We need a one-seat mobility pod for exhibitions and customer visits. It has to show our chassis idea: each of the four wheels lifts, steers and drives by itself. We want just one. A colleague drives it by radio with a visitor aboard, so it needn't find its own way yet. The visitor may weigh 100 kg and be a tall man, 970 mm from seat to crown.

It should board almost like a lift, with the floor no more than 100 mm up, then rise within 5 s and travel with 50 mm clear underneath. I want 5 km/h, a 1 in 12 ramp up and parked, a turn on the spot inside a 2.4 m circle, and a stop within 1 m from full speed on the level. If it dies, we must be able to push it away. Nobody's foot may get more than 400 N when it goes down. Visitors will haul on things: 500 N fore and aft at the top of the dash, 250 N on the door frame or display. Run it on 48 V for 3 hours, reckoned at 400 W on average.

It goes in our van, so keep it within 2.1 m long, 1.1 m wide with the wheels straight, 1.5 m high when raised, and 250 kg. It sees hall carpet and damp paving, from 5 to 35 °C. We already have the display: 660 x 185 x 35 mm, 1.9 kg, with four M4 holes on 75 x 35 mm. Aim for 80,000 euros all in, with any tooling. How and where things get made is up to you.

**Design reasoning**

**What a visitor aboard does to each wheel**

At the limits, pod and rider weigh 350 kg, or 3,430 N. The seat is toward the rear, so I take 1,000 N on the worst wheel. A tyre scrubbing sideways can add 800 N at the ground. On the 1 in 12 ramp, 285 N of slope and about 52 N of rolling drag need 337 x 0.185 / 4 = 16 N m per wheel.

**A low floor between two humps**

Batteries under the floor would be tidy, but even a 60 mm pack would lift it from 88 to about 150 mm. So the machinery sits in two humps across the axles, and the floor hangs between them on 40 mm square tubes. The wheelbase is 1,300 mm and the track 870 mm.

The seat decides the height. The cushion lies on two bars across the rails, its top at 169 mm, with 965 mm up to the header. That puts the roof at 1,222 mm. A cushion 250 mm higher would be easier to leave, but the raised pod would stand 1,542 mm high and miss the van's limit.

**Lifting, and staying up without power**

Air springs need a compressor and sink when they leak. A ball screw runs back under load and needs a brake at each corner. A Tr18 x 4 screw has a lead angle of 4.5 degrees and locks itself. Its motor turns it at 300 rpm, which gives 20 mm/s and the 80 mm stroke in 4 s.

A rigid lift would leave one wheel hanging on an uneven floor, so a coil spring sits between the nut's perch and the wheel's carriage. It gives 24 N/mm with 95 N of preload. At its full 42 mm it carries 95 + 42 x 24 = 1,100 N, against the drive's rated 1,400 N. Two 20 mm profile rails guide the carriage. Weight and scrub together put up to about 1,900 N on a block, well within that size.

**Turning on the spot**

A pivot turn needs atan(1,300 / 870) = 56 degrees, so each wheel steers 60 degrees either way. The axis passes through the wheel's centre, which keeps the torque low: 1,000 N x 0.8 x about 40 mm of tyre patch = 32 N m, against 45 N m rated.

A plain planetary drive would need a holding brake. A 50:1 worm set locks itself and lies flat above the tyre. One crossed roller bearing, 50 x 80 x 13, takes weight and tilt together; two spaced bearings would need more height under the fender. Two 8 mm aluminium cheeks join the steering case to the carriage.

**Drive and brake inside the wheel**

A chain from the frame would have to follow both lift and steering. A gearless hub motor needs neither joint nor chain, and its 20 N m covers the ramp's 16. A spring-applied 30 N m brake sits beside it. Four give 4 x 30 / 0.185 = 649 N, more than the ramp's 285 N. Each has a hand release for pushing the pod, and a switch there prevents driving while it is off.

**Towers that hold an overhung wheel**

The wheel stands 264 mm outboard of its tower, a 6 mm plate welded to the rail. Standing alone, the tower would see 264 N m / 960 mm³ = 275 MPa at its foot, and about 380 with 800 N of scrub at riding height. A folded bridge ties each pair at the top, and the stress at the bolt row falls to an estimated 120 MPa. An outward scrub of 800 N raises it to about 320, so the towers are S355. That is too near 355, so they must be 8 mm thick, with the rails 2 mm further in to make room: 320 x 36 / 64 = 180 MPa. The rest of the welded frame is S235. A 1,000 N load at mid-wheelbase puts 44 MPa in each rail.

Dash and backrest hang on 3 mm steel braces, not on the skins. At 500 N, the neck sees 250 N x 272 mm / 648 mm³ = 105 MPa.

**Skins for a single pod**

With 80,000 euros for everything, a steel mould used once or twice makes no sense. The smaller panels with double curvature are printed in nylon, then filled and painted. The large humps and fenders are vacuum-formed ABS on one-sided tools. The end shells, the decks beside them and the roof bend one way only, so they are rolled from 1.5 mm aluminium without a tool.

Frame plates are laser-cut and tubes sawn. Bearing seats and precise holes are turned, milled or reamed. One corner unit serves all four places, so its set-ups are used four times.

Steel and plastic grow differently: over 30 K, half the console's width moves about 1 mm. A 3 mm polyurethane bead absorbs that and the frame's weld error.

**Power, stop and moving cables**

Three hours at 400 W take 1,200 Wh; a bought 48 V, 30 Ah pack holds 1,440. Motors, drivers, worm sets, brakes, rails and tyres are bought too. The one circuit board of our own sits at each corner, for lift, brake and sensors.

The stop opens two contactors in series. They cut the drives and the brake coils, so the brakes close while screws and worms hold. Contact strips under sills, rails, end beams and fender legs stop the kneeling and raise the pod.

Cables run through the floor's cross tubes. At each corner one clipped loop takes up the lift and another the steering. The motor's leads leave through the hollow axle.

**Building it and opening it again**

The frame is welded and coated first. Each corner is built on the bench and bolted to its tower with four M10 screws and two dowels. Trays and harness follow, then the humps' skins, the floor and the hoop panels. The end shells go on last: two screws from below and a 10 mm lift off their hooks open a hump. The battery lifts out at the rear.

**Against the brief**

- Rider: headroom met, narrowly. A tall man clears the header by 15 mm once the foam sinks 20. Hip room is missed: the bucket is only about 360 mm wide there, and a man of 100 kg needs about 400. Thicker back pads must seat him further forward, where it widens; leg room is to be tested. The low seat is also hard to rise from, so each hoop's tube must carry a grab handle overhead. He may hang half his weight on it, 490 N, and the tube is reckoned for only 250, so that is to be tested.
- Size: met, at 1,860 x 998 mm, and 1,292 mm high when raised. In a pivot turn the tyres stand out to about 1.2 m.
- Mass: to be weighed. The budget is 200 kg, but the pieces add up to about 227, and 8 mm towers add 4.
- Boarding: met, 88 mm. Rising: met, 4 s.
- Clearance: met in steady travel, 60 mm under the spring seats. With the springs fully compressed, about 55 is left under the sills' strips, less what the tyres give.
- Speed: met, 6 km/h at 86 rpm. Ramp: met, climbing and parked.
- Turning circle: met, about 2.1 m.
- Stop: met by calculation, 0.83 m from 6 km/h at 350 kg, with 0.05 s for the brakes to close.
- Pushing when dead: met on level floors with the wheels parallel, by the hand releases. If it dies knelt, only 21 mm is left under the sills' strips, so it would ground at the top of a ramp. Missed if it dies in a pivot turn, because the worms then hold the wheels crossed. Each worm and lift screw needs a hand crank, whose way in is to be worked out.
- Foot force: to be tested. The strips report to the main controller, not to the safety relay. They must open that relay too, so that lowering stops even if the controller fails.
- Dash: met in the braces fore and aft; the grip of their M5 screws in 7 mm holes is to be tested. Sideways the braces are much softer.
- Door frame: met in the steel. If one hoop foot took all 250 N from the top, its tube would see 215 MPa. The printed panels' bonds are to be tested.
- Display: met at its middle, where the bracket sees about 107 MPa. At the display's ends the load also twists the bracket, to about 180 of the sheet's 190 MPa, so that is to be tested. The sheet must grow from 5 to 6 mm: 180 x 25 / 36 = 125 MPa.
- Running time: met, 3.6 h at 400 W.
- Damp paving and temperature: to be tested. Splash plates part wheels and electrics.
- Cost: not costed. Printing, rolled sheet, repeated corners and bought drives serve it.

There is no belt or obstacle sensor, so the pod depends on its operator. It needs a lap belt, and a hold-to-run radio that stops it when released or out of range.

1. Draw these changes, which the model below doesn't have yet. All of them hold up its release.
2. Try leg room and cranks on a mock-up.

design.py (build123d, millimetres) builds the pieces and their assembly, and ends with product, the parts list, where each made piece names the folder of its shop programs. Its other words: bodies: what moves as one, the first standing still; joins: how the copies of a body hold; joints: a tree, each at 0 in the pose drawn; stops: copies that meet at the end of a range; couples: gears, screws, belts and cables; rolls: how it runs on the floor; springs: their two ends; cables: drawn only; order: each copy with the way it comes from, and how far; show: about six seconds of the product at work; along: threaded on before the wire is fixed; carries: the load of its use; yearly: how many are made in a year; spec: the ratings, loads, sizes and flows of such a product; drives: what moves each axis; tools: tool points with their payload; tolerances: datums, sizes and fits that matter, by piece. Part 1 of 5:

FILE: design.py
"""A one-seat mobility pod whose four wheels each lift, steer and drive. +x is the display end; it stands knelt."""

import functools
import math
from collections import namedtuple

from build123d import *


# ---------------------------------------------------------------- main sizes
WHEELBASE, TRACK = 1300, 870
AXLE_X, WHEEL_Y = WHEELBASE / 2, TRACK / 2
TYRE_R, TYRE_W = 185, 110
LIFT, STEER = 80, 60  # stroke, and degrees each way

# ---------------------------------------------------------------- body
WALL = 3  # printed and formed panels
EDGE_BREAK = 0.3  # on the cut edges of sheets, plates and tubes that a hand meets
# Like materials are bonded with acrylic, in a thin line. Between unlike ones lies a bead of polyurethane, which takes up 2 of the frame's error and
# the growth of 30 K (1.3 at most, on the console). Pips hold its thickness while it cures, and are trimmed at the trial fit where the frame stands proud.
BOND, BEAD, PIP_D, PIP_GAP = 0.1, 3, 8, 0.15
HUMP_R, HUMP_Z, HUMP_Y = 262, 250, 428  # corner radius, height of its centre, half width
HUMP_IN, HUMP_OUT = 351, 930  # faces toward the floor and toward the end
HUMP_TOP = HUMP_Z + HUMP_R
HUMP_SEAM = 720  # console meets deck under the cowl
SWELL, SWELL_RAMP = 11, 20  # the console's middle panel stands proud, and narrows toward the plinth between two creases
SWELL_EDGE = [(0, 385, SWELL), (18, 365, SWELL), (42, 305, 10), (66, 250, 8), (80, 215, 6), (90, 195, -1)]  # degrees round the hump, half width, height
CONSOLE_LOW, CONSOLE_TILT = 86, 48.8
SHELL_T, SHELL_LOW, SHELL_ARC, SHELL_FLAT = 1.5, 82, 60.3, 3  # end shell: sheet, lower edge, degrees rolled, straight at its top edge
DECK_FROM, DECK_ARC = 61.3, 17  # degrees: the fixed strip under each cowl
DECK_NOTCH = (14, 40)  # for each brace: width, and length along the sheet
HANGER_Y, HANGER_T, HANGER_BAND = 405, 10, 20  # the end shell's two hangers
HOOK_X, HOOK_Z, PIN_D, PIN_L, HOOK_LIFT = 817, 428, 8, 30, 10  # the pins that they hook over
VENT_PITCH, VENT_COLUMNS, VENT_D = 115, 5, 17
VENT_ROWS = (68, 42, 16)  # along the sheet, above the start of the roll
VENT_SLIT, SLIT_ROWS = (7, 30), (-25, -75)
ARCH_R, ARCH_Z, LIP_W, BODY_Y = 215, 178, 23, 499
FENDER_LOW, FENDER_TOE, FENDER_TOE_X, FENDER_ARC = 82, 50, 405, 78
FACET_H, FACET_ANGLE = 32, 30  # the lower end of each leg tucks in
FLOOR_Z, FLOOR_Y, PLY_T, MAT_T = 88, 434, 12, 4
SILL_T, SILL_Y, SILL_IN, SILL_KNEE, SILL_BEND, SILL_R = 2, 457, 396, 70, 50, 4
LEDGE_W = 16  # the cowl reaches so far under the shelf
ROOF_Z, ROOF_R, ROOF_X, ROOF_T = 1222, 5000, 345, 1.5
MID_Y = 280  # cowls, headers and roof lie between the two sides
LINER_Z, LINER_T = 1141, 2  # headliner
SHELF_Z, DASH_X = 750, 700

# Sections of one half of a side hoop, from its foot to the middle of the roof. Each gives the opening's edge (x, z, y),
# the section's tilt, and then (distance from that edge, y) of: the band's outer edge, the ridge, the window's edge and two corners of the trim.
HOOP = [
    (541, 470, 432, 0, 124, 430, 237, 372, 241, 280, 149, 280, 69, 345),
    (562, 517, 437, 0, 122, 437, 233, 363, 238, 280, 130, 280, 62, 345),
    (582, 565, 443, 0, 122, 443, 232, 352, 238, 280, 113, 280, 58, 345),
    (602, 615, 449, 0, 121, 449, 231, 341, 238, 280, 98, 280, 52, 345),
    (611, 662, 452, 0, 122, 452, 231, 330, 238, 280, 89, 280, 49, 345),
    (601, 706, 451, 0, 121, 451, 226, 313, 230, 280, 99, 280, 51, 345),
    (579, 750, 447, 0, 119, 445, 199, 307, 197, 282, 116, 282, 51, 344),
    (547, 800, 439, 0, 116, 434, 168, 324, 162, 298, 113, 298, 51, 343),
    (508, 855, 430, 0, 112, 422, 147, 346, 142, 320, 107, 319, 50, 340),
    (468, 910, 422, 0, 109, 413, 144, 351, 140, 326, 107, 323, 50, 335),
    (422, 972, 414, 6, 97, 397, 130, 341, 127, 316, 97, 313, 45, 328),
    (373, 1035, 405, 13, 85, 381, 117, 330, 114, 304, 88, 301, 40, 322),
    (323, 1095, 396, 20, 75, 365, 107, 318, 105, 292, 80, 290, 35, 315),
    (298, 1112, 392, 40, 70, 361, 110, 317, 112, 284, 70, 283, 30, 311),
    (264, 1122, 391, 62, 64, 365, 95, 320, 101, 280, 50, 280, 20, 309),
    (217, 1127, 393, 80, 56, 370, 85, 322, 91, 280, 32, 280, 12, 308),
    (145, 1130, 395, 88, 55, 372, 84, 322, 90, 280, 26, 280, 9, 308),
    (72, 1131, 395, 90, 55, 372, 84, 322, 90, 280, 25, 280, 9, 308),
    (0, 1131, 395, 90, 55, 372, 84, 322, 91, 280, 25, 280, 9, 308),
]
FOOT, WAIST, SHOULDER, EAVE, CREST = 0, 9, 12, 15, 18  # rows at which panels meet
SEAM, SEAM_ROWS = 0.5, 0.008  # half the gap between panels: along the hoop in mm, across it in rows
BAND_CREASE, BAND_CROWN, BAND_RETURN, REVEAL = 0.36, 6, 12, 50
SADDLE_ROWS, BAND_SADDLE_ROWS = 0.14, 0.3  # half a saddle's width, in rows; the band's are wider, since people hold on to it
TRIM_TURN = 30  # a foot trim is drawn turned so far, as it lies in the printer
CORE_D, CORE_WALL, CORE_R = 25, 2, 100  # the steel tube in each hoop, set to a template within 2 before it is welded
CORE = [(640, 478), (640, 545), (705, 672), (335, 1166)]  # its foot and corners (x, z)
CORE_Y, CORE_LEAN = 385, 3.6  # at its foot
BOW_X, BOW_D, SHOE_W = 150, 20, 30  # roof bows, and the headers' shoes on them
LAMP_Y, LAMP_WAY = 440, (0.8, 1, 0)  # the light strip is drawn at this y, as seen from the way that it faces
LAMP = [(660, 775), (778, 775), (919, 668), (752, 545), (670, 545)]  # its edges (x, z)
LAMP_INNER = [(655, 761), (748, 761), (865, 668), (740, 556), (665, 556)]
LAMP_T, LAMP_R = 0.8, 42  # it lies so deep in the skin, and stands as proud
LAMP_LEDGE, LAMP_BRIDGE = 2.5, 6  # round and across the windows behind it
LAMP_BRIDGES, LAMP_Z = (580, 630, 690, 745), 750  # their heights, and that of the lamp on the hoop's core
COWL = [(776, SHELF_Z), (822, 719), (853, 662), (790, 490)]  # profile across the end (x, z)
HEADER = [(315, LINER_Z + LINER_T + BEAD), (345, LINER_Z + LINER_T + BEAD), (345, 1134), (408, 1134), (412, 1160), (382, 1198)]
PLINTH = [(622, 505), (630, 532), (657, 563), (DASH_X - BOND, 563), (DASH_X - BOND, 505)]
PLINTH_Y = 200
SCREEN_W, SCREEN_H, SCREEN_T, SCREEN_LEAN = 660, 185, 35, 25
SCREEN_X, SCREEN_Z, SCREEN_BEVEL = 534, 762, 10
COVER_R, COVER_Y, COVER_T, CAP_D = 152.5, 56.5, 2.5, 56  # wheel cover
CAP_PLAY, BARB, BARB_W, CATCH_L, CATCH_H = 0.25, 0.9, 5, 14, 4.5  # the cap's three catches
SPOKE_RIBS, RIB_PITCH, RIB_W, RIB_H = 7, 9.2, 5, 3
NOTCH_ANGLE = 35  # a notch in the rim on either side of each spoke

# ---------------------------------------------------------------- frame
TUBE, SMALL_TUBE, TUBE_WALL, TUBE_R = 40, 25, 2, 3
FRAME_Z = FLOOR_Z - MAT_T - PLY_T  # top of the ladder
UNDER_Z = FRAME_Z - TUBE
RAIL_Y, RAIL_X, CROSS_X = 148, 915, 313
RIB_Y, RIB_T, RIB_BAND, RIB_PIPS = 424, 3, 22, (175, 155, 135, 115, 95)  # its pips: degrees round the hump
SIDE_Y = RIB_Y - TUBE / 2
WAY_Y, WAY_D, WAY_BORE = 85, 25, 20  # cable ways through the ties, and the bore of their grommets
TOWER_T, TOWER_W, TOWER_LOW = 6, 160, 42
BRIDGE_X, BRIDGE_W, BRIDGE_Z, BRIDGE_H, BRIDGE_T = 648, 92, CORE[0][1], 24, 3
POST_D, POST_ANGLES = 14, (-8, 48, 134, 188)  # fender posts, round the arch
# Two braces, lapped on the towers, carry each cowl with its dash or backrest: 500 N at the shelf gives 100 MPa in their necks.
BRACE_T, BRACE_FOOT, BRACE_LOW, BRACE_NECK, BRACE_TIP, BRACE_Z, BRACE_ARM = 3, 676, 436, (708, 744), 830, 660, 36
BRACE_SCREWS, BRACE_HOLE, BRACE_WASHER = [(726, 560), (726, 670)], 7, 2  # (x, z); the holes are wide, to set the panel
BRACE_RIB, BRACE_LAP = 4, 30  # the panel's rib beside it; how deep its arm lies in the cowl
TRAY_FROM, TRAY_TO, TRAY_Y, TRAY_T, UNDERTRAY_T = {1: 440, -1: 550}, 895, 162, 5, 1.2  # 1 is the front, -1 the rear
TRAY_SCREWS = {end: [(x, y) for x in (start + 15, TRAY_TO - 15) for y in (RAIL_Y, -RAIL_Y)] for end, start in TRAY_FROM.items()}
FLOOR_SCREWS = [(x, y) for x in (-260, 260) for y in (-SIDE_Y, -RAIL_Y, RAIL_Y, SIDE_Y)]
SILL_SCREWS = (-220, 0, 220)
PILOT = 4  # for ST4.8 tapping screws
BRACKET_T, BRACKET_R, BRACKET_W, BRACKET_ZS, DASH_RIB = 5, 8, 110, (650, 720), 12
VESA_YS, VESA_ZS = (-37.5, 37.5), (-35, -70)  # VESA MIS-C, 75 x 35
POD_X, POD_Y, POD_L, POD_W, POD_H = -324, -255, 50, 60, 121  # the switch pod, under the rider's right hand
KEY_Z, CHARGE_Z, POD_EAR, POD_EAR_T = 58, 21, 20, 6  # key switch and charge socket in its front, over the floor
POD_SCREWS = [(-CROSS_X, POD_Y + side * (POD_W + POD_EAR) / 2) for side in (1, -1)]
SEAL_W, SEAL_T = 24, 2  # rubber lap under the gap between deck and end shell
DASH_HOLE, DASH_HOLE_Y, DASH_HOLE_Z = 12, 80, 722  # for the display's lead
LEAD_UP = (713, 85)  # where it rises from the hump into the cowl (x, y)

# ---------------------------------------------------------------- seat
# The roof is low, so the seat lies on the rails, as in a kart: 965 from the cushion to the header, and 20 more as the foam sinks.
SEAT_BAR_XS, SEAT_BAR_L, PAN_Y = (-390, -484), 2 * RAIL_Y + TUBE, 68
SEAT_Z, SEAT_Y = FRAME_Z + SMALL_TUBE + BOND + WALL, (110, 250)  # the bucket: its ledge, and from where to where it blends into the hump
SEAT = [(HUMP_IN, SEAT_Z), (544, SEAT_Z), (576, HUMP_TOP)]  # corners of its profile (x, z)
SEAT_RUNS, SEAT_EDGE = (16, 32, 50), 556  # SEAT_EDGE: the shell's width on its forming plane
SEAT_TAPER = 2  # the bucket narrows toward its top, between the two towers
PAN = [(-228, 60), (-272, 200), (-366, 200), (-444, 160), (-524, 100)]  # half of the cushion's outline (x, y)
PAN_SPACER, FOAM_T, HIDE_T, HIDE_WRAP = 6, 25, 1, 20  # the foam lies in two layers
PAD_L, PAD_W, PAD_Z = 276, 194, 320  # two pads for the back: one upright in the bucket, with its middle at PAD_Z, and one across the bolster
BOLSTER = [(588, HUMP_TOP + 6), (622, SHELF_Z - 38)]  # face of the backrest's bolster (x, z), which leans 10 degrees

# ---------------------------------------------------------------- corner unit
# Its origin is on the ground under the steering axis; +y is outboard.
LEAD_IN = 0.5  # chamfer on bores and spigots
SEAT_FIT, PRESS = 0.01, 0.03  # interference under a bearing's inner ring (k5), and of a dowel or the stator
NIP, END_PLAY = 0.15, 0.1  # both steering rings stand proud, so that their screws clamp them; the worm's bearings are never preloaded
MID = 14  # middle of the carriage, in x
HEAD_W, CHEEK_T = 136, 8
HEAD_X0, HEAD_X1 = MID - HEAD_W / 2, MID + HEAD_W / 2
BASE_FACE, BASE_T = -246, 15
BASE_BACK = BASE_FACE - BASE_T
BRACE_Y = WHEEL_Y + BASE_BACK  # the tower's outer face
BRACE_MID = BRACE_Y + BRACE_T / 2
GUIDE_XS, GUIDE_Z, GUIDE_L, GUIDE_PITCH = (MID - 42, MID + 42), 240, 300, 60  # size 20 profile rails
GUIDE_W, GUIDE_H, BLOCK_H, BLOCK_W, BLOCK_L = 20, 17.5, 30, 44, 77.5
BLOCK_ZS, BLOCK_HOLES = (215, 345), (32, 36)
CARRIAGE_BACK, CARRIAGE_T, CARRIAGE_TOP = BASE_FACE + BLOCK_H, 16, 388
CARRIAGE_FACE = CARRIAGE_BACK + CARRIAGE_T
LEG_X, LEG_LOW, LEG_R = 38, 76, 10  # the carriage's leg, which carries the spring's seat
YOKE_TOP, YOKE_T, YOKE_END = 170, 16, 18
YOKE_LOW = YOKE_TOP - YOKE_T
LEAD_X, STRUT_X, LEAD_Y = MID + 120, MID - 120, BASE_FACE + 25
LEAD_D, LEAD, NUT_D, NUT_FLANGE, NUT_PCD = 18, 4, 28, 48, 38  # Tr18 x 4: its root, 13.5, cleans up to the support's 12 mm journal
NUT_REACH = 20  # of the nut, below its flange
SUPPORT_Z, SUPPORT_L, SUPPORT_PITCH = 195, 25, 46  # BK12
MOUNT_W, MOUNT_H, MOUNT_T, MOUNT_Z, STRUT_Z = 60, 46, 14, 270, 406
LIFT_MOTOR_D, LIFT_MOTOR_L, LIFT_PILOT, LIFT_PCD = 42, 138, 25, 35
BUMP_D, BUMP_L, BUMP_SCREW = 24, 22, 8  # the carriage's stops: they carry the knelt pod, and the drive stalls on them
SENSOR_Z, SENSOR_L, SENSOR_H = 325, 120, 24
DATUM_D, DATUM_ZS = 5, (130, 370)  # two pins, against which the first rail is pushed
TOWER_BOLTS = [(MID + x, 275 + z) for x in (-50, 50) for z in (-50, 50)]
TOWER_DOWELS = [(MID, 215), (MID, 335)]
BOARD_L, BOARD_W, BOARD_T, BOARD_R, BOARD_Z, STANDOFF = 110, 80, 1.6, 3, 405, 8
BOARD_HOLES = [(x * (BOARD_L / 2 - 5), y * (BOARD_W / 2 - 5)) for x in (-1, 1) for y in (-1, 1)]
CLIP_BORE, CLIP_REACH, CLIP_RISE, CLIP_TAB = 11, 15, 7, 1.6  # DIN 3016 cable clips
BASE_CLIPS, CARRIAGE_CLIP, CARRIER_CLIP = [(-110, 392), (127, 245)], (MID, 235), (23.5, 262)  # their screws (x, z)
# The screw carries the pod through the spring: frame, screw, nut, perch, spring, seat, carriage. The damper joins frame and carriage.
# 24 N/mm, with 95 N of preload: the empty pod sags SAG, a rider over the rear axle 26, and the buffers meet at SPRING_TRAVEL.
SPRING_WIRE, SPRING_D, SPRING_COILS, SPRING_FREE, SPRING_L = 6, 54, 5, 100, 96
SAG, SPRING_TRAVEL = 10, 42
STUD_D, STUD_L, STUD_REACH, STUD_PLAY = 10, 100, 39, 0.3  # two shoulder screws (ISO 7379) guide the perch and end its rebound
PERCH_T, PERCH_RECESS, SPRING_SEAT_T = 14, 2, 16
PERCH_TOP = LEG_LOW + STUD_L
PERCH_LOW = PERCH_TOP - PERCH_T
SPRING_Z = PERCH_LOW + PERCH_RECESS - SPRING_L
# With the carriage on its stop the nut runs on by the spring's travel, and then stalls the motor in the buffers. The screw reaches so far that
# six pitches are still engaged there, so the nut needs no sensor. Knelt, its end is no lower than the sills; riding, it is inside the guard.
BUFFER_GIVE = 4  # under the drive's peak force
LEAD_LOW = PERCH_TOP - NUT_REACH - LIFT - SPRING_TRAVEL - BUFFER_GIVE
GUARD_T, GUARD_GAP, GUARD_FROM, GUARD_STEP, GUARD_TOP = 2, 2, MID - 94, 224, MOUNT_Z - 2  # between tyre and lift; GUARD_STEP: the top of its flat part
GUARD_SCREWS = [(MID - 58, 215), (MID + 42, 215), (MID + 46, 115)]
LINER_LOW, LINER_TOP, LINER_INNER, LINER_OUTER = 80, 345, 506, 900  # splash plate between each wheel and the electrics; from |x| to |x|
LINER_SCREWS = [(MID + x, z) for x in (-60, 60) for z in (100, 185)]
LID_WALL, LID_ROOM = 2, 16  # the board's cover, and its room over the board

MODULE, WHEEL_TEETH, WORM_D, WHEEL_FACE, BACKLASH = 1.5, 50, 18, 18, 0.15
WORM_LEAD = math.pi * MODULE
WORM_X, WORM_Z, WORM_L = (MODULE * WHEEL_TEETH + WORM_D) / 2, 434, 30
HELIX = math.degrees(math.atan(MODULE / WORM_D))
CASE_LOW, CASE_TOP, CASE_IN, CASE_OUT, CASE_STEP, CASE_PEAK = 404, 454, -64, 44, -47, 466
CASE_FOOT, FOOT_H = 49, 20  # a wall of 9 round the bearing; above it the case steps in under the fender
SLEW_BORE, SLEW_D, SLEW_T, SLEW_INNER, SLEW_OUTER = 50, 80, 13, 57, 72  # crossed roller bearing RB5013, and its two shoulders
WORM_BORE, WORM_END, GEAR_ROOM = 30, 39, 82
FLANGE, FLANGE_T, FLANGE_PILOT, FLANGE_PCD, STEER_MOTOR_L = 60, 8, 50, 70, 148  # size 60 servo flange
RETAINER_T, RETAINER_PCD, RETAINER_X, STOP_L, LID_T, ENCODER_D = 8, 90, 68, 13, 3, 24  # flange and eight screws as the bearing's maker asks
STEER_STOPS = [(x, 17.6) for x in (-58, 58)]
CASE_CORNER, LID_FLAT = (22, 7), 30  # the outer corners of case and lid are cut off, to keep 4 from the knelt fender
LID_SCREWS = [(-44, -34), (-44, 32), (73, -34), (73, 22)]
CHEEK_HEAD, HEAD_DOWELS = [(-50, 419), (-50, 444), (28, 432)], [(-33, 432), (12, 432)]
CHEEK_FOOT, FOOT_DOWELS = ([(CARRIAGE_BACK + CARRIAGE_T / 2, z) for z in zs] for zs in ((290, 345, 378), (270, 311)))
PLATE_LOW, PLATE_T, ARM_W, ARM_FACE, ARM_T = 2 * TYRE_R + 10, 14, 68, -65, 25
PLATE_TOP, ARM_BACK, ARM_MID = PLATE_LOW + PLATE_T, ARM_FACE - ARM_T, ARM_FACE - ARM_T / 2
BOSS_TOP, WHEEL_PCD, ARM_SCREW_X = 414, 34, 20

# Hub motor, along the axle from the wheel's middle plane.
AXLE_D, JOURNAL_D, STATOR_BORE, AXLE_BORE, AXLE_END = 20, 25, 30, 9, -110
THRUST_BORE, THRUST_D, THRUST_T = 21, 37, 3  # ISO 7089: it spreads the pull of the nut (100 N m) from the axle's shoulder over the carrier
SHOULDER_Y = ARM_FACE + THRUST_T
STATOR_D, STATOR_FROM, STATOR_TO, AIR_GAP = 150, -12, 18, 0.5
STATOR_HUB, STATOR_WEB = (-1, 21), (6, 14)
DRUM_D, DRUM_BORE, DRUM_FROM, DRUM_WALL_AT, DRUM_TO, DRUM_BOSS = 184, 166, -24, 24, 38, 60
RIM_SEAT_D, DRUM_RELIEF = 126, 7  # beyond the rim's seat the drum's wall is turned thinner
HUB_BEARING, HUB_BEARING_T, HUB_BEARINGS = 47, 12, (-34, DRUM_WALL_AT)
PRESS_WAY = 30  # through drum and side cover: anvil and ram bear on the inner rings, so that no press force passes the balls
HUB_GRIP = 0.035  # R7 under the turning outer rings, which have C3 clearance: the aluminium still grips at 80 C
# The magnet ring is shrunk into the drum at 120 C, and stays centred within 0.01 at 80. Three dog points in its steel yoke take the torque, 200 N each.
SHRINK, DOG_SCREW_L, DOG_D, DOG_L = 0.1, 12, 4, 3.25
SIDE_T, SIDE_PCD, SIDE_HUB, SIDE_FLATS = 6, 175, 40, 36
BRAKE_D, BRAKE_T, BRAKE_BORE, BRAKE_PCD, LINING_D = 137, 24, 41, 52, 112
RIM_R, RIM_W, STUD_PCD, DISC_T = 127, 90, 100, 3  # 10 inch rim
KEY_W, KEY_L, KEY_DEPTH = 6, 18, 3.5  # DIN 6885
KEYS = (ARM_MID, sum(STATOR_HUB) / 2)

# ---------------------------------------------------------------- electrics
# Units on the trays: length, width, height, and each copy's place (x, y).
UNITS = {
    "Battery": (160, 250, 280, [(-676, 0)]),
    "Main fuse": (60, 30, 35, [(-835, 0)]),
    "Control fuse": (60, 30, 35, [(835, 0)]),
    "Wheel driver": (70, 110, 40, [(835, 82), (835, -82), (-835, 82), (-835, -82)]),
    "Main controller": (130, 100, 40, [(535, 70)]),
    "Converter": (130, 100, 60, [(535, -70)]),
    "Contactor": (50, 66, 70, [(743, -125), (743, -53)]),
    "Safety relay": (50, 70, 90, [(657, -45)]),
    "Raise relay": (60, 30, 35, [(535, 0)]),
    "Brake chopper": (50, 70, 60, [(657, -122)]),
    "Drive block": (50, 170, 35, [(743, 73)]),
    "Control block": (50, 150, 35, [(657, 78)]),
}
EAR, EAR_T = 14, 3
CLEAT_L, CLEAT_W, CLEAT_T, CLEAT_LAP = 30, 200, 8, 10  # the battery's inner foot slides under it
CORNER_NAMES = ["front left", "front right", "rear left", "rear right"]
# Each voltage has a keyed socket of its own size, so that no plug goes into another's; the battery's leads are bolted on booted studs.
STUD, MOTOR, HIGH_VOLTS, LOW_VOLTS, SIGNAL = 14, 16, 13, 10, 7
SOCKET_H, SOCKET_PITCH = 7, 24


def in_rows(columns, sockets):
    """Lays sockets (name, size) out in rows about the middle of a unit's top: name -> (x, y, size)."""
    rows = math.ceil(len(sockets) / columns)
    return {name: ((k % columns - (columns - 1) / 2) * SOCKET_PITCH, (k // columns - (rows - 1) / 2) * SOCKET_PITCH, size)
            for k, (name, size) in enumerate(sockets)}


def for_corners(what, size):
    return [(f"{what} {side}", size) for side in CORNER_NAMES[::-1]]


SOCKETS = {
    "Battery": {"plus": (-55, 0, STUD), "minus": (-55, 70, STUD), "charge": (-55, -70, HIGH_VOLTS)},
    "Main fuse": {"in": (-15, 0, STUD), "out": (15, 0, STUD)},
    "Control fuse": {"in": (15, 0, STUD), "out": (-15, 0, STUD)},
    "Wheel driver": {"supply": (0, 0, HIGH_VOLTS), "motor": (0, 30, MOTOR)},
    "Main controller": in_rows(3, [("right strips", SIGNAL), ("left strips", SIGNAL), ("stop", SIGNAL), *for_corners("lamp", SIGNAL),
                                   ("display", LOW_VOLTS), ("supply", LOW_VOLTS), ("raise", SIGNAL)]),
    "Converter": in_rows(2, [("key", SIGNAL), ("plus", STUD), ("out", LOW_VOLTS), ("minus", STUD)]),
    "Contactor": in_rows(2, [("A1", STUD), ("A2", STUD), ("B1", LOW_VOLTS), ("B2", LOW_VOLTS), ("coil", SIGNAL)]),
    "Safety relay": in_rows(2, [("button", SIGNAL), ("coil 1", SIGNAL), ("stop", SIGNAL), ("coil 2", SIGNAL), ("supply", LOW_VOLTS)]),
    "Raise relay": in_rows(2, [("coil", SIGNAL), ("contacts", LOW_VOLTS)]),
    "Brake chopper": {"supply": (0, 0, HIGH_VOLTS)},
    "Drive block": in_rows(2, [("plus", STUD), ("chopper", HIGH_VOLTS), ("converter", STUD), ("minus", STUD), *for_corners("wheel", HIGH_VOLTS),
                               *for_corners("steering", HIGH_VOLTS), ("CAN", SIGNAL)]),
    "Control block": in_rows(2, [("in", LOW_VOLTS), ("to contactors", LOW_VOLTS), ("relay", LOW_VOLTS), ("from contactors", LOW_VOLTS),
                                 *for_corners("board", LOW_VOLTS), ("controller", LOW_VOLTS), ("CAN", SIGNAL), ("raise", LOW_VOLTS)]),
}
EDGE_L, EDGE_W, EDGE_H, EDGE_Y = 680, 20, 8, 435  # contact strip under each sill, against pinching
END_EDGE_L = 560  # and under each rail, from the undertray to its end
BEAM_EDGE_L, BEAM_EDGE_Y = 220, 286  # three under each end beam, clear of the rails and of the shell's screws
TOE_W, TOE_R, HEEL_X, HEEL_L = 26, 10, 894, 52  # and one on a plate under each leg of the fenders
TOE_Y, TOE_SLOPE = RIB_Y + RIB_T + TOE_W / 2, math.radians(40)
TOE_PATH = [(x, FENDER_TOE + RIB_T / 2 + max(x - FENDER_TOE_X, 0) * math.tan(TOE_SLOPE)) for x in (FENDER_TOE_X - 38, FENDER_TOE_X, FENDER_TOE_X + 27)]


# ================================================================ helpers
LOW = (Align.CENTER, Align.CENTER, Align.MIN)
HIGH = (Align.CENTER, Align.CENTER, Align.MAX)
CORNER = (Align.MIN, Align.MIN)


def side_plane(y):
    """Sketch in (x, z) at y; its normal points to -y."""
    return Plane.XZ.offset(-y)


def end_plane(x):
    """Sketch in (y, z) at x."""
    return Plane.YZ.offset(x)


def face_of(edges):
    return Face(Wire(edges))


def across(face, y0, y1):
    """A face drawn in (x, z), extruded from y0 to y1."""
    return Solid.extrude(side_plane(y0) * face, (0, y1 - y0, 0))


def slab(x0, x1, y0, y1, z0, z1):
    return Solid.make_box(x1 - x0, y1 - y0, z1 - z0, Plane((x0, y0, z0)))


def rod(d, start, way, length):
    return Solid.make_cylinder(d / 2, length, Plane(origin=start, z_dir=way))


def eased(points, runs):
    """Edges along a polygon whose corners are eased over the given run."""
    edges, last = [], points[0]
    for before, corner, after, run in zip(points, points[1:], points[2:], runs):
        a, b = corner + (before - corner).normalized() * run, corner + (after - corner).normalized() * run
        edges += [Edge.make_line(last, a), Edge.make_bezier(a, corner, b)]
        last = b
    return edges + [Edge.make_line(last, points[-1])]


def eased_face(points, run):
    points = [Vector(*p) for p in points]
    return face_of(eased(points, [run] * len(points)) + [Edge.make_line(points[-1], points[0])])


def inset(points, depths):
    """An open polygon in XY with each side moved to its left by its depth."""
    normals = [Vector(0, 0, 1).cross(b - a).normalized() for a, b in zip(points, points[1:])]
    moved = [points[0] + normals[0] * depths[0]]
    for p, m, n, c, d in zip(points[1:], normals, normals[1:], depths, depths[1:]):
        mean, cos = (c + d) / 2, m.dot(n)
        if cos > 0.7:
            moved.append(p + (m + n) * (mean / (1 + cos)))
        else:
            moved.append(p + (m * (c - cos * d) + n * (d - cos * c)) / (1 - cos * cos))
    return moved + [points[-1] + normals[-1] * depths[-1]]


def wall_face(points, wall, run):
    """A wall of even thickness to the left of an open polygon."""
    outer = [Vector(*p) for p in points]
    inner = inset(outer, [wall] * len(outer))
    runs = [min(run, 0.4 * (b - a).length, 0.4 * (c - b).length) for a, b, c in zip(outer, outer[1:], outer[2:])]
    return face_of(eased(outer, runs) + eased(inner, [max(r - wall / 3, 1) for r in runs]) + [Edge.make_line(outer[0], inner[0]),
            Edge.make_line(outer[-1], inner[-1])])


def cut_edges(sheet, t):
    """Where the two sides of a sheet of thickness t meet its rim and its openings."""
    sides = [face for face in sheet.faces() if 2 * face.area > t * sum(edge.length for edge in face.edges())]
    edges = [edge for face in sides for edge in face.edges()]
    return [edge for edge in edges if edges.count(edge) == 1]


def other_hand(part):
    with BuildPart() as piece:
        add(part.mirror(Plane.XZ))
    return piece.part


# ================================================================ humps and fenders
def barrel(x0, x1, z, r, low):
    """Two upright sides, two quarter circles about (x0, z) and (x1, z), and a flat top."""
    q = r * math.sqrt(0.5)
    p = [(x0 - r, low), (x0 - r, z), (x0, z + r), (x1, z + r), (x1 + r, z), (x1 + r, low)]
    return Wire([Edge.make_line(p[0], p[1]), Edge.make_three_point_arc(p[1], (x0 - q, z + q), p[2]), Edge.make_line(p[2], p[3]),
                 Edge.make_three_point_arc(p[3], (x1 + q, z + q), p[4]), Edge.make_line(p[4], p[5]), Edge.make_line(p[5], p[0])])


def hump_outline(less=0, swell=0, low=0):
    return barrel(HUMP_IN + HUMP_R - swell, HUMP_OUT - HUMP_R, HUMP_Z, HUMP_R - less, low)


def hump(less=0, swell=0):
    return across(Face(hump_outline(less, swell)), -BODY_Y, BODY_Y)


def hump_profile(start):
    """From the upright inner face over the top, in (x, z)."""
    x, end, q = HUMP_IN, HUMP_OUT - HUMP_R - 5, HUMP_R * math.sqrt(0.5)
    return Wire([Edge.make_line((x, start), (x, HUMP_Z)), Edge.make_three_point_arc((x, HUMP_Z), (x + HUMP_R - q, HUMP_Z + q), (x + HUMP_R, HUMP_TOP)),
                 Edge.make_line((x + HUMP_R, HUMP_TOP), (end, HUMP_TOP))])


def console_hump(less=0, low=0, past=0):
    """The hump with its raised middle panel."""
    sections = []
    for angle, half, high in SWELL_EDGE:
        out = Vector(-math.cos(math.radians(angle)), 0, math.sin(math.radians(angle)))
        plane = Plane(origin=Vector(HUMP_IN + HUMP_R, 0, HUMP_Z) + out * HUMP_R, x_dir=(0, 1, 0), z_dir=Vector(0, 1, 0).cross(out))
        top, run = half - less / 4, 2 * SWELL_RAMP
        side = [(top + run, high - less - 2 * SWELL), (top, high - less)]
        sections.append(plane * eased_face(side + [(-y, z) for y, z in reversed(side)], 5).outer_wire())
    panel = Solid.make_loft(sections).fuse(Solid.extrude(Face(sections[0]), (0, 0, low - HUMP_Z)), glue=True)
    return (across(Face(hump_outline(less, low=low)), -HUMP_Y - past, HUMP_Y + past) + panel).solid()


def seat_pairs(count=72, face=50):
    """Points of the plain hump, each with its point in the seat's bucket, whose whole ledge grows out of a short length of the hump's face."""
    plain = hump_profile(SEAT_Z - face)
    middle = Wire(eased([plain.position_at(0), *(Vector(*p) for p in SEAT), plain.position_at(1)], SEAT_RUNS))
    marks = [(0, 0), (face + 10, face), (face + SEAT[1][0] - HUMP_IN + 20, face + 60), (middle.length, plain.length)]

    def on_plain(s):
        (s0, d0), (s1, d1) = next(pair for pair in zip(marks, marks[1:]) if s <= pair[1][0] + 1e-6)
        return plain.position_at(min((d0 + (d1 - d0) * (s - s0) / (s1 - s0)) / plain.length, 1))

    return [(on_plain(middle.length * k / count), middle.position_at(k / count)) for k in range(count + 1)]


def seat_hump(less=0, low=0, past=0):
    """The hump, blended from its plain profile at both ends into the bucket in the middle."""
    pairs, (y0, y1), steps = seat_pairs(), SEAT_Y, 10

    def blend(t):
        share = t * t * (3 - 2 * t)
        level = 1 - (1 - share) ** 4  # the ledge is level before the bucket is deep
        narrow = lambda p: 1 + SEAT_TAPER * max(p.Y - HUMP_Z, 0) / HUMP_R
        return [Vector(a.X + (b.X - a.X) * share ** narrow(b), a.Y + (b.Y - a.Y) * level ** narrow(b)) for a, b in pairs]

    sections, q = [], (HUMP_R - less) * math.sqrt(0.5)
    for k in range(steps + 1):
        t = k / steps
        y, points = y1 + (y0 - y1) * t, blend(t)
        ways = [Vector(0, 1), *((c - a).normalized() for a, c in zip(points, points[2:])), Vector(1, 0)]
        lean = [(b - a).cross(w).Z / (0.02 * (y1 - y0)) for a, b, w in zip(blend(t - 0.01), blend(t + 0.01), ways)]
        points = [p + w.cross(Vector(0, 0, 1)) * (less * math.hypot(1, s)) for p, w, s in zip(points, ways, lean)]
        ends, centre = [ways[k] * (points[k] - points[near]).length for k, near in ((0, 1), (-1, -2))], HUMP_OUT - HUMP_R
        rest = [(centre, HUMP_TOP - less), (HUMP_OUT - less, HUMP_Z), (HUMP_OUT - less, low), (points[0].X, low)]
        sections.append(side_plane(y) * Wire([
            Edge.make_line(rest[3], points[0]), Edge.make_spline(points, ends, parameters=list(range(len(points))), scale=False),
            Edge.make_line(points[-1], rest[0]),
            Edge.make_three_point_arc(rest[0], (centre + q, HUMP_Z + q), rest[1]), Edge.make_line(rest[1], rest[2]), Edge.make_line(rest[2], rest[3])]))
    flank, shoulder = Solid.make_loft(sections), Solid.extrude(Face(sections[0]), (0, HUMP_Y + past - y1, 0))
    return Solid.extrude(Face(sections[-1]), (0, -2 * y0, 0)).fuse(flank, shoulder, flank.mirror(Plane.XZ), shoulder.mirror(Plane.XZ), glue=True).solid()


# Both long edges of the console and of the seat lie in this plane, on which they are formed.
CONSOLE_PLANE = Plane(origin=(HUMP_IN, 0, CONSOLE_LOW), x_dir=(0, 1, 0), z_dir=(-math.sin(math.radians(CONSOLE_TILT)), 0, math.cos(math.radians(CONSOLE_TILT))))
# for the hoop cores, the braces and, in the console, the display's lead: y, where it ends, width
SHELL_SLOTS = [(side * y, end, width) for y, end, width in ((CORE_Y - 3, CORE[0][0] - 34, 40), (BRACE_MID, DASH_X - 2, 24)) for side in (1, -1)]
SHELL_SLOTS += [(LEAD_UP[1], DASH_X + 1, 24)]


PAN_SCREWS = [(x, y) for x in SEAT_BAR_XS for y in (PAN_Y, -PAN_Y)]
BUCKET_DEPTH = 145  # below the forming plane


def seat_holes():
    flat = CONSOLE_PLANE.to_local_coords
    points = [tuple(flat(Vector(-x, y, SEAT_Z))) for x, y in PAN_SCREWS]
    return [Holes("cushion's screws", "drill", 9, points, tuple(flat(CONSOLE_PLANE.origin + DOWN)), WALL + 1)]


def inner_shell(seat):
    """Drawn on its forming plane."""
    flat = CONSOLE_PLANE.location.inverse()
    shape = seat_hump if seat else console_hump
    outside, room, slots = shape(), shape(WALL, -10, 5), shell_slots(seat)
    with BuildPart() as piece:
        add(flat * outside)
        add(flat * room, mode=Mode.SUBTRACT)
        if seat:
            add(slab(-BODY_Y, BODY_Y, -SEAT_EDGE, 0, -BUCKET_DEPTH, HUMP_R), mode=Mode.INTERSECT)
            drill_out(seat_holes())
        else:
            split(bisect_by=Plane.XY)
        extrude(slots, amount=2 * HUMP_R, both=True, mode=Mode.SUBTRACT)
    return piece.part


def shell_slots(seat):
    with BuildSketch() as sketch:
        for y, end, width in SHELL_SLOTS[:-1] if seat else SHELL_SLOTS:
            with Locations((y, CONSOLE_PLANE.to_local_coords(Vector(end, 0, HUMP_TOP)).Y - 75)):
                SlotOverall(150, width, rotation=90)
    return sketch.sketch


@functools.cache
def make_console():
    return inner_shell(False)


@functools.cache
def make_seat():
    return inner_shell(True)


def pan_outline(grow=0):
    face = rounded_outline(PAN + [(x, -y) for x, y in reversed(PAN)], 30)
    return Face(face.outer_wire().offset_2d(grow)) if grow else face


TEE_D, TEE_L, TEE_FLANGE, TEE_T = 7.5, 9, 19, 1.2  # M6 tee nuts


def make_seat_pan():
    outline = pan_outline()
    with BuildPart() as piece:
        extrude(outline, amount=PLY_T, dir=UP)
        with Locations(at_z(PAN_SCREWS, PLY_T)):
            CounterBoreHole(TEE_D / 2, TEE_FLANGE / 2 + 0.5, TEE_T)
    return piece.part


def make_seat_foam():
    return plate(pan_outline(), FOAM_T)


def seat_pad():
    """Pan and foam, and the room inside the cover's hem, whose edge is skived."""
    outline, neck = pan_outline(), pan_outline(-HIDE_WRAP)
    with BuildPart() as pad:
        extrude(outline, amount=PLY_T + 2 * FOAM_T, dir=UP)
        extrude(neck, amount=PLY_T, dir=DOWN)
        fillet(pad.faces().filter_by(Axis.Z).sort_by(Axis.Z)[1].inner_wires()[0].edges(), 4)
    return pad.part


def make_seat_cover():
    """Drawn over the foam, and glued under the pan's edge."""
    outline, pad = pan_outline(HIDE_T), seat_pad()
    with BuildPart() as piece:
        extrude(Pos(0, 0, -HIDE_T) * outline, amount=PLY_T + 2 * (FOAM_T + HIDE_T), dir=UP)
        fillet(piece.edges().group_by(Axis.Z)[-1], HIDE_T)
        add(pad, mode=Mode.SUBTRACT)
    return piece.part


def pad_outline(grow=0):
    return oblong(-PAD_L / 2 - grow, PAD_L / 2 + grow, -PAD_W / 2 - grow, PAD_W / 2 + grow, 30 + grow)


def make_back_foam():
    return plate(pad_outline(), FOAM_T)


def make_back_cover():
    """Drawn over the foam and glued to it."""
    outline, foam = pad_outline(HIDE_T), make_back_foam()
    with BuildPart() as piece:
        extrude(Pos(0, 0, HIDE_T) * outline, amount=FOAM_T, dir=UP)
        fillet(piece.edges().group_by(Axis.Z)[-1], HIDE_T)
        add(foam, mode=Mode.SUBTRACT)
    return piece.part


# Stop button, key switch and charge socket, in the pod's own frame.
POD_PLACES = [Pos(0, 0, POD_H), *(Pos(POD_L / 2, 0, z) * Rot(0, 90, 0) for z in (KEY_Z, CHARGE_Z))]


def make_switch_pod():
    """Open below and behind; two screws free it with its three controls. Their 22.3 holes are notched against turning (IEC 60947-5-1)"""
    with BuildPart() as piece:
        Box(POD_L, POD_W, POD_H, align=LOW)
        fillet(piece.edges().filter_by(Axis.Z) + piece.edges().group_by(Axis.Z)[-1], 5)
        with Locations((-CROSS_X - POD_X, 0)):
            Box(POD_EAR, POD_W + 2 * POD_EAR, POD_EAR_T, align=LOW)
        Box(POD_L - 2 * WALL, POD_W - 2 * WALL, POD_H - WALL, align=LOW, mode=Mode.SUBTRACT)
        with Locations((-POD_L / 2, 0)):
            Box(4 * WALL, POD_W - 16, KEY_Z + 18, align=LOW, mode=Mode.SUBTRACT)
        with Locations(POD_PLACES):
            Hole(22.3 / 2, WALL)
            with Locations((0, 11.5)):
                Box(3.2, 3, WALL, align=HIGH, mode=Mode.SUBTRACT)
        with Locations([(x - POD_X, y - POD_Y, POD_EAR_T) for x, y in POD_SCREWS]):
            Hole(CLEAR[5] / 2, POD_EAR_T)
    return piece.part


VENT_YS = [(k - (VENT_COLUMNS - 1) / 2) * VENT_PITCH for k in range(VENT_COLUMNS)]


def vents():
    """Staggered rows of six-sided vents with slits under them: (y, distance along the sheet, outline)."""
    hexagon, slit = RegularPolygon(VENT_D / 2, 6, rotation=30, mode=Mode.PRIVATE), SlotOverall(VENT_SLIT[1], VENT_SLIT[0], rotation=90, mode=Mode.PRIVATE)
    rows = [(s, hexagon) for s in VENT_ROWS] + [(s, slit) for s in SLIT_ROWS]
    return [(y + VENT_PITCH / 2 * (k % 2), s, shape.face()) for k, (s, shape) in enumerate(rows) for y in VENT_YS[:VENT_COLUMNS - k % 2]]


def shell_plane(y, s):
    """Touches the end shell's middle layer at a distance s above the start of its roll."""
    r = HUMP_R - SHELL_T / 2
    normal = Vector(math.cos(max(s, 0) / r), 0, math.sin(max(s, 0) / r))
    return Plane(origin=Vector(HUMP_OUT - HUMP_R, y, HUMP_Z + min(s, 0)) + normal * r, x_dir=(0, 1, 0), z_dir=normal)


@functools.cache
def make_end_shell():
    """Rolled sheet over the outer end of a hump. It lifts off after two screws from below, and opens the hump for service."""
    holes = vents()
    with BuildPart() as piece:
        with BuildSketch(side_plane(HUMP_Y)):
            with BuildLine():
                upright = Line((HUMP_OUT - SHELL_T / 2, SHELL_LOW), (HUMP_OUT - SHELL_T / 2, HUMP_Z))
                roll = JernArc(upright @ 1, (0, 1), HUMP_R - SHELL_T / 2, SHELL_ARC)
                PolarLine(roll @ 1, SHELL_FLAT, direction=roll % 1)
            trace(line_width=SHELL_T)
        extrude(amount=2 * HUMP_Y)
        extrude([shell_plane(y, s) * shape for y, s, shape in holes], amount=2 * SHELL_T, both=True, mode=Mode.SUBTRACT)
        chamfer(cut_edges(piece, SHELL_T), EDGE_BREAK)
    return piece.part


@functools.cache
def make_deck():
    """Continues the end shell under the cowl, and carries only its seal"""
    end = math.radians(DECK_FROM + DECK_ARC) * (HUMP_R - SHELL_T / 2) - DECK_NOTCH[1]
    notch = slab(-DECK_NOTCH[0] / 2, DECK_NOTCH[0] / 2, 0, 2 * DECK_NOTCH[1], -10, 10)
    with BuildPart() as piece:
        with BuildSketch(side_plane(HUMP_Y)):
            with BuildLine():
                CenterArc((HUMP_OUT - HUMP_R, HUMP_Z), HUMP_R - SHELL_T / 2, DECK_FROM, DECK_ARC)
            trace(line_width=SHELL_T)
        extrude(amount=2 * HUMP_Y)
        add([shell_plane(y, end) * notch for y in (BRACE_MID, -BRACE_MID)], mode=Mode.SUBTRACT)
        chamfer(cut_edges(piece, SHELL_T), EDGE_BREAK)
    return piece.part


FENDER_H = BODY_Y - HUMP_Y - SEAM


def fender_dome(wall=0, low=0):
    """A round shoulder from the hump's outline to the flat lip, which it meets in a crease; x from the axle, y up, z outward."""
    sections = []
    for step in range(-1, 11):
        t, quarter = step / 10, math.radians(FENDER_ARC)
        f = 0.9 * (1 - math.cos(max(t, 0) * math.pi / 2)) + 0.1 * t
        x0, x1 = ((x - AXLE_X) * (1 - 0.97 * f) for x in (HUMP_IN + HUMP_R, HUMP_OUT - HUMP_R))
        r = HUMP_R + (ARCH_R + LIP_W - HUMP_R) * f - wall * math.cos(t * quarter)
        h = FENDER_H * math.sin(t * quarter) / math.sin(quarter) - wall * math.sin(t * math.pi / 2)
        sections.append(Pos(0, 0, h) * barrel(x0, x1, HUMP_Z + (ARCH_Z - HUMP_Z) * f, r, low))
    slope, far, wedges = math.tan(math.radians(FACET_ANGLE)), HUMP_R + 80, []
    for x, end in ((-far, FENDER_TOE), (0, FENDER_LOW)):
        y, z = end + FACET_H + 20, FENDER_H + 20 * slope - wall / math.cos(math.radians(FACET_ANGLE))
        wedges.append(Solid.extrude(end_plane(x) * Face(Wire.make_polygon([(y, z), (-20, z), (-20, z - (y + 20) * slope)])), (far, 0, 0)))
    return (Solid.make_loft(sections) - wedges).solid()


def fender_cutout():
    """The wheel arch, and the lower ends of both legs."""
    toe, far = FENDER_TOE_X - AXLE_X, HUMP_R + 80
    with BuildSketch() as sketch:
        with BuildLine():
            ThreePointArc((ARCH_R, ARCH_Z), (0, ARCH_Z + ARCH_R), (-ARCH_R, ARCH_Z))
            Polyline((-ARCH_R, ARCH_Z), (-ARCH_R, FENDER_LOW - 6), (toe, FENDER_TOE), (-far, FENDER_TOE), (-far, -50), (far, -50), (far, FENDER_LOW),
                     (ARCH_R, FENDER_LOW), (ARCH_R, ARCH_Z))
        make_face()
    return sketch.sketch


@functools.cache
def make_fender_left():
    with BuildPart() as piece:
        add(fender_dome())
        add(fender_dome(WALL, -10), mode=Mode.SUBTRACT)
        split(bisect_by=Plane.XY)
        extrude(fender_cutout(), amount=2 * FENDER_H, both=True, mode=Mode.SUBTRACT)
    return piece.part


@functools.cache
def make_fender_right():
    with BuildPart() as piece:
        add(make_fender_left().mirror(Plane.YZ))
    return piece.part


# ================================================================ side hoops
def hoop_row(s):
    """The hoop's sizes between two rows, on a smooth curve through all of them."""
    k = min(max(int(s), 0), CREST - 1)
    t, a, b = s - k, HOOP[k], HOOP[k + 1]

    def slope(i, j):
        before, after = (HOOP[m + 1][j] - HOOP[m][j] for m in (max(i - 1, 0), min(i, CREST - 1)))
        return 2 * before * after / (before + after) if before * after > 0 else 0

    return [(1 + 2 * t) * (1 - t) ** 2 * a[j] + t * (1 - t) ** 2 * slope(k, j) + t * t * (3 - 2 * t) * b[j] + t * t * (t - 1) * slope(k + 1, j)
            for j in range(len(a))]


@functools.cache
def hoop_section(s, panel):
    """The plane of a section, and the corners of one panel in it: the lime "band", the silver "cover" or the black "trim"."""
    x, z, y, tilt, *rest = hoop_row(s)
    plane = Plane(origin=(x, 0, z), x_dir=(math.cos(math.radians(tilt)), 0, math.sin(math.radians(tilt))),
                  z_dir=(-math.sin(math.radians(tilt)), 0, math.cos(math.radians(tilt))))
    edge, (seam, ridge, window, back, inner) = Vector(0, y), (Vector(*rest[k:k + 2]) for k in range(0, 10, 2))
    reveal = Vector(0.2 * seam.X - 4, y - REVEAL)
    hem = edge + (reveal - edge).normalized() * BAND_RETURN
    crease = edge + (seam - edge) * BAND_CREASE + Vector(0, BAND_CROWN)
    crown = (seam + ridge) / 2 + Vector(0, 0, 1).cross(ridge - seam) * 0.065
    corners = {"band": [seam, crease, edge, hem], "cover": [window, ridge, crown, seam], "trim": [hem, reveal, inner, back, window]}[panel]
    for end, near in ((0, 1), (-1, -2)):
        corners[end] += (corners[near] - corners[end]).normalized() * SEAM
    return plane, corners


def hoop_layer(s, panel, depth):
    """The panel's corners at a depth under its skin, measured square to the skin."""
    plane, corners = hoop_section(s, panel)
    (p0, c0), (p1, c1) = hoop_section(s - 0.3, panel), hoop_section(s + 0.3, panel)
    depths = []
    for k in range(len(corners) - 1):
        run = plane.to_local_coords(p1.from_local_coords((c1[k] + c1[k + 1]) / 2)) - plane.to_local_coords(p0.from_local_coords((c0[k] + c0[k + 1]) / 2))
        normal = Vector(0, 0, 1).cross(corners[k + 1] - corners[k]).normalized()
        depths.append(depth * min(math.hypot(1, run.dot(normal) / run.Z), 1.7))
    corners = inset(corners, depths)
    if panel == "trim":  # ends against the inside of the cover
        run = corners[-1] - corners[-2]
        corners[-1] -= run * ((corners[-1].X - hoop_layer(s, "cover", WALL)[1][0].X + 2.6 * SEAM) / run.X)
    else:  # band and cover are mitred
        end, near = (0, 1) if panel == "band" else (-1, -2)
        corners[end] += (corners[near] - corners[end]).normalized() * (0.42 * depth)
    return plane, corners

def hoop_wire(s, panel, top, bottom, past=0):
    shares = {"band": (0.12, 0.3), "cover": (0.4, 0.45), "trim": (0.4, 0.3, 0.3)}[panel]
    sides = []
    for depth in (top, bottom):
        plane, p = hoop_layer(s, panel, depth)
        runs = [share * min((b - a).length, (c - b).length) for a, b, c, share in zip(p, p[1:], p[2:], shares)]
        p[-1] += (p[-1] - p[-2]).normalized() * past
        sides.append((p, eased(p, runs)))
    (outer, outside), (inner, inside) = sides
    return plane * Wire([*outside, Edge.make_line(outer[-1], inner[-1]), *reversed(inside), Edge.make_line(inner[0], outer[0])])


def hoop_skin(panel, first, last, top=0, bottom=WALL, past=0):
    """The layer between two depths; past runs it on over the panel's last edge."""
    count = round(2 * (last - first))
    return Solid.make_loft([hoop_wire(first + (last - first) * k / count, panel, top, bottom, past) for k in range(count + 1)])


def core_point(x, z):
    return Vector(x, CORE_Y - (z - CORE[0][1]) * math.tan(math.radians(CORE_LEAN)), z)


CORE_POINTS = [core_point(x, z) for x, z in CORE] + [core_point(-x, z) for x, z in reversed(CORE)]
CORE_TOP = CORE_POINTS[3]


@functools.cache
def core_path():
    with BuildLine() as path:
        FilletPolyline(CORE_POINTS, radius=CORE_R)
    return path.wire()


def saddle(s, panel):
    """A web from one side of the panel to its bead on the hoop core, with a pip in the middle."""
    side, shares = {"band": (0, (0.3, 0.66)), "cover": (2, (0.5, 0.85)), "trim": (2, (0.32, 0.6)) if s < 14 else (1, (0.42, 0.68))}[panel]
    wires, centre_line = [], []
    reach = BAND_SADDLE_ROWS if panel == "band" else SADDLE_ROWS
    for row in (s - reach, s + reach):
        plane, corners = hoop_layer(row, panel, WALL / 2)
        leg = 1 if s < 4 else 2 if s < 14 else 3
        a, b = CORE_POINTS[leg:leg + 2]
        p, q = plane.to_local_coords(a), plane.to_local_coords(b)
        centre = p + (q - p) * (p.Z / (p.Z - q.Z))
        u, v = (corners[side] + (corners[side + 1] - corners[side]) * f for f in shares)
        half = Vector(0, 0, 1).cross((u + v) / 2 - centre).normalized() * (CORE_D / 2)
        wires.append(plane * Wire.make_polygon([u, v, centre + half, centre - half]))
        centre_line.append([plane.from_local_coords(point) for point in (centre, (u + v) / 2)])
    axis, (start, end) = (b - a).normalized(), ((p + q) / 2 for p, q in zip(*centre_line))
    along_core = (end - start).dot(axis)
    out = end - start - axis * along_core
    foot = start + axis * (along_core * (CORE_D / 2 + BEAD) / out.length)
    room = lambda gap: rod(CORE_D + 2 * gap, a, axis, (b - a).length)
    return (Solid.make_loft(wires, ruled=True) - room(BEAD)) + (rod(PIP_D, foot, out, CORE_D / 2 + BEAD + 0.5) - room(PIP_GAP))


def hoop_panel(panel, first, last, saddles, foot=None, both=False):
    """One length of a panel with its saddles; foot is the hump that it stands on; both continues it past the middle of the roof."""
    with BuildPart() as piece:
        add(hoop_skin(panel, first, last))
        for s in saddles:
            add(saddle(s, panel))
        if foot:
            add(foot, mode=Mode.SUBTRACT)
        if both:
            mirror(about=Plane.YZ)
    return piece.part


def lamp_prism(grow=0):
    face, way = eased_face(LAMP, LAMP_R) - eased_face(LAMP_INNER, 0.85 * LAMP_R), Vector(LAMP_WAY)
    return Solid.extrude(Pos(way * 25) * side_plane(LAMP_Y).location * (offset(face, grow) if grow else face).face(), way * -140)


@functools.cache
def make_band_foot_left():
    return hoop_panel("band", FOOT, WAIST - SEAM_ROWS, (2.4, 7.8), hump(-SEAM))


@functools.cache
def make_band_pillar_left():
    return hoop_panel("band", WAIST + SEAM_ROWS, SHOULDER - SEAM_ROWS, (9.38, 10.98))


@functools.cache
def make_band_top_left():
    """The top of the band is printed in halves, then bonded and filled"""
    return hoop_panel("band", SHOULDER + SEAM_ROWS, CREST, (15.4, 17.4))


@functools.cache
def make_quarter_left():
    """Silver cheek of the cowl."""
    recess = hoop_skin("cover", 0.7, 7.4, -1, LAMP_T + BOND, 3) & lamp_prism(0.3)
    bridges = [slab(0, HUMP_OUT, 0, BODY_Y, z - LAMP_BRIDGE / 2, z + LAMP_BRIDGE / 2) for z in LAMP_BRIDGES]
    windows = (hoop_skin("cover", 0.7, 7.4, -2, WALL + 1, -12) & lamp_prism(-LAMP_LEDGE)) - bridges
    with BuildPart() as piece:
        add(hoop_panel("cover", FOOT, WAIST - SEAM_ROWS, (2.88, 8.3), hump(-SEAM)))
        add(recess, mode=Mode.SUBTRACT)
        add(windows, mode=Mode.SUBTRACT)
    return piece.part


@functools.cache
def make_light_strip_left():
    """A translucent lens, lit through the windows by a lamp in the white inside of the quarter."""
    with BuildPart() as piece:
        add(hoop_skin("cover", 0.7, 7.4, -LAMP_T, LAMP_T))
        add(lamp_prism(), mode=Mode.INTERSECT)
    return piece.part


@functools.cache
def make_pillar_cover_left():
    return hoop_panel("cover", WAIST + SEAM_ROWS, EAVE, (9.86, 11.46))


@functools.cache
def make_roof_rail():
    """Printed apart from the pillar covers, then bonded and filled"""
    return hoop_panel("cover", EAVE, CREST, (16.5,), both=True)


@functools.cache
def make_foot_trim_left():
    panel = hoop_panel("trim", FOOT, WAIST, (2.5, 7.3), hump(-SEAM, SWELL))
    with BuildPart() as piece:
        add(Rot(0, 0, -TRIM_TURN) * panel)
    return piece.part


@functools.cache
def make_pillar_trim_left():
    return hoop_panel("trim", WAIST, EAVE, (10.1, 11))


@functools.cache
def make_rail_trim():
    """Notched for the roof bows"""
    shell = hoop_panel("trim", EAVE, CREST, (16.9,), both=True)
    with BuildPart() as piece:
        add(shell)
        for x in (BOW_X, -BOW_X):
            add(slab(x - BOW_D / 2 - 2, x + BOW_D / 2 + 2, MID_Y - 5, CORE_TOP.Y, CORE_TOP.Z - BOW_D / 2 - 2, ROOF_Z + 5), mode=Mode.SUBTRACT)
    return piece.part


def make_foot_trim_right():
    return other_hand(make_foot_trim_left())


def make_pillar_trim_right():
    return other_hand(make_pillar_trim_left())


def make_quarter_right():
    return other_hand(make_quarter_left())


def make_pillar_cover_right():
    return other_hand(make_pillar_cover_left())


def make_light_strip_right():
    return other_hand(make_light_strip_left())


def make_band_foot_right():
    return other_hand(make_band_foot_left())


def make_band_pillar_right():
    return other_hand(make_band_pillar_left())


def make_band_top_right():
    return other_hand(make_band_top_left())


# ================================================================ between the hoops
PANEL_Y = MID_Y - SEAM


@functools.cache
def make_cowl():
    """Silver nose between two quarters, stiffened by three ribs. Two sockets are potted on the braces' arms; its ledge is bonded under the shelf."""
    body = eased_face(inset([Vector(*p) for p in COWL[::-1]], [WALL / 2] * len(COWL)), 22)

    def round_arm(y, gap, end):
        wide, high = BRACE_T / 2 + gap, BRACE_ARM / 2 + gap
        return slab(BRACE_TIP - BRACE_LAP, end, y - wide, y + wide, BRACE_Z - high, BRACE_Z + high)

    with BuildPart() as piece:
        add(across(wall_face(COWL[::-1], WALL, 22), -PANEL_Y, PANEL_Y))
        rib = Face(Wire.make_polygon([(x - 2, z) for x,
                                      z in ((COWL[3][0], COWL[3][1]), (COWL[3][0] + 37, COWL[3][1] + 100), (COWL[3][0] - 45, COWL[3][1] + 30),
                                            (COWL[3][0] - 45, COWL[3][1] - 20))]))
        for y in (-PANEL_Y + 20, 0, PANEL_Y - 20):
            add(across(rib, y - WALL, y + WALL))
        ledge_x, ledge_z = COWL[0][0] + 4, SHELF_Z - WALL - BOND
        add(slab(ledge_x - LEDGE_W, ledge_x, -PANEL_Y, PANEL_Y, ledge_z - WALL, ledge_z))
        for y in (BRACE_MID, -BRACE_MID):
            add(round_arm(y, BEAD + WALL, HUMP_OUT) & across(body, -PANEL_Y, PANEL_Y))
            add(round_arm(y, BEAD, BRACE_TIP + BOND), mode=Mode.SUBTRACT)
        add(hump(-BEAD), mode=Mode.SUBTRACT)
    return piece.part


def inner_cowl(ribs=()):
    """Black wall and shelf behind a cowl. It hangs on the braces by two ribs with inserts, and stands clear of the hump; ribs: thick ones as well."""
    with BuildPart() as piece:
        add(across(wall_face([(COWL[0][0] - WALL, SHELF_Z), (DASH_X, SHELF_Z), (DASH_X, HUMP_TOP - 12)], WALL, 10), -PANEL_Y, PANEL_Y))
        rib = Face(Wire.make_polygon([(DASH_X + 1, HUMP_TOP - 12), (HUMP_SEAM - 4, HUMP_TOP - 12), (HUMP_SEAM - 4, SHELF_Z - 70),
                                      (COWL[0][0] - 12, SHELF_Z - 1), (DASH_X + 10, SHELF_Z - 1), (DASH_X + 1, SHELF_Z - 10)]))
        for y, t in [(y, WALL) for y in (-PANEL_Y + 20, 0, PANEL_Y - 20)] + [(y, DASH_RIB) for y in ribs]:
            add(across(rib, y - t / 2, y + t / 2))
        deep = Face(Wire.make_polygon([(DASH_X + 1, HUMP_TOP + 5), (BRACE_NECK[1] - 6, BRACE_SCREWS[0][1] - 12), (BRACE_NECK[1] - 6, SHELF_Z - 50),
                                       (COWL[0][0] - 14, SHELF_Z - 1), (DASH_X + 10, SHELF_Z - 1), (DASH_X + 1, SHELF_Z - 10)]))
        for side in (1, -1):
            face = side * (BRACE_Y + BRACE_T)
            add([across(deep, face, face + side * BRACE_RIB), *(rod(16, p, (0, side, 0), 14) for p in at_y(BRACE_SCREWS, face))])
            add([rod(6, p, (0, side, 0), 12) for p in at_y(BRACE_SCREWS, face)], mode=Mode.SUBTRACT)
        add(hump(-2 * SEAM), mode=Mode.SUBTRACT)
    return piece.part


BRACKET_SCREWS = [(DASH_X, y, z) for z in BRACKET_ZS for y in VESA_YS]


@functools.cache
def make_dash():
    """Two thick ribs take the inserts of the display's bracket; with a hole for its lead"""
    shell = inner_cowl(VESA_YS)
    with BuildPart() as piece:
        add(shell)
        add([rod(6, p, (1, 0, 0), 12) for p in BRACKET_SCREWS], mode=Mode.SUBTRACT)
        add(rod(DASH_HOLE, (DASH_X - 1, DASH_HOLE_Y, DASH_HOLE_Z), (1, 0, 0), 2 * WALL), mode=Mode.SUBTRACT)
    return piece.part


@functools.cache
def make_backrest():
    """With a hollow bolster for the shoulders' pad, whose sides run on into the braces' ribs"""
    shell, half = inner_cowl(), BRACE_Y + BRACE_T + BRACE_RIB
    outside = [Vector(DASH_X + 1, BOLSTER[1][1]), *(Vector(*p) for p in BOLSTER[::-1]), Vector(DASH_X + 1, BOLSTER[0][1])]
    room = inset(outside, [WALL] * len(outside))
    room = Face(Wire.make_polygon([room[0] + Vector(WALL - 1, 0), *room[1:-1], room[-1] + Vector(WALL - 1, 0)]))
    with BuildPart() as piece:
        add(shell)
        add(across(Face(Wire.make_polygon(outside)), -half, half))
        add([across(room, side * WALL / 2, side * (half - BRACE_RIB)) for side in (1, -1)], mode=Mode.SUBTRACT)
    return piece.part


@functools.cache
def make_plinth():
    """The bevelled step at the back of the console, bonded to the dash."""
    with BuildPart() as piece:
        add(across(Face(Wire.make_polygon(PLINTH)), -PLINTH_Y, PLINTH_Y))
        room = inset([Vector(*p) for p in PLINTH[::-1]], [WALL] * len(PLINTH))
        add(across(Face(Wire.make_polygon([room[0] - Vector(0, 5), *room[1:-1], room[-1] - Vector(1.5, 5)])), WALL - PLINTH_Y, PLINTH_Y - WALL),
            mode=Mode.SUBTRACT)
        add(hump(-SEAM, SWELL), mode=Mode.SUBTRACT)
    return piece.part
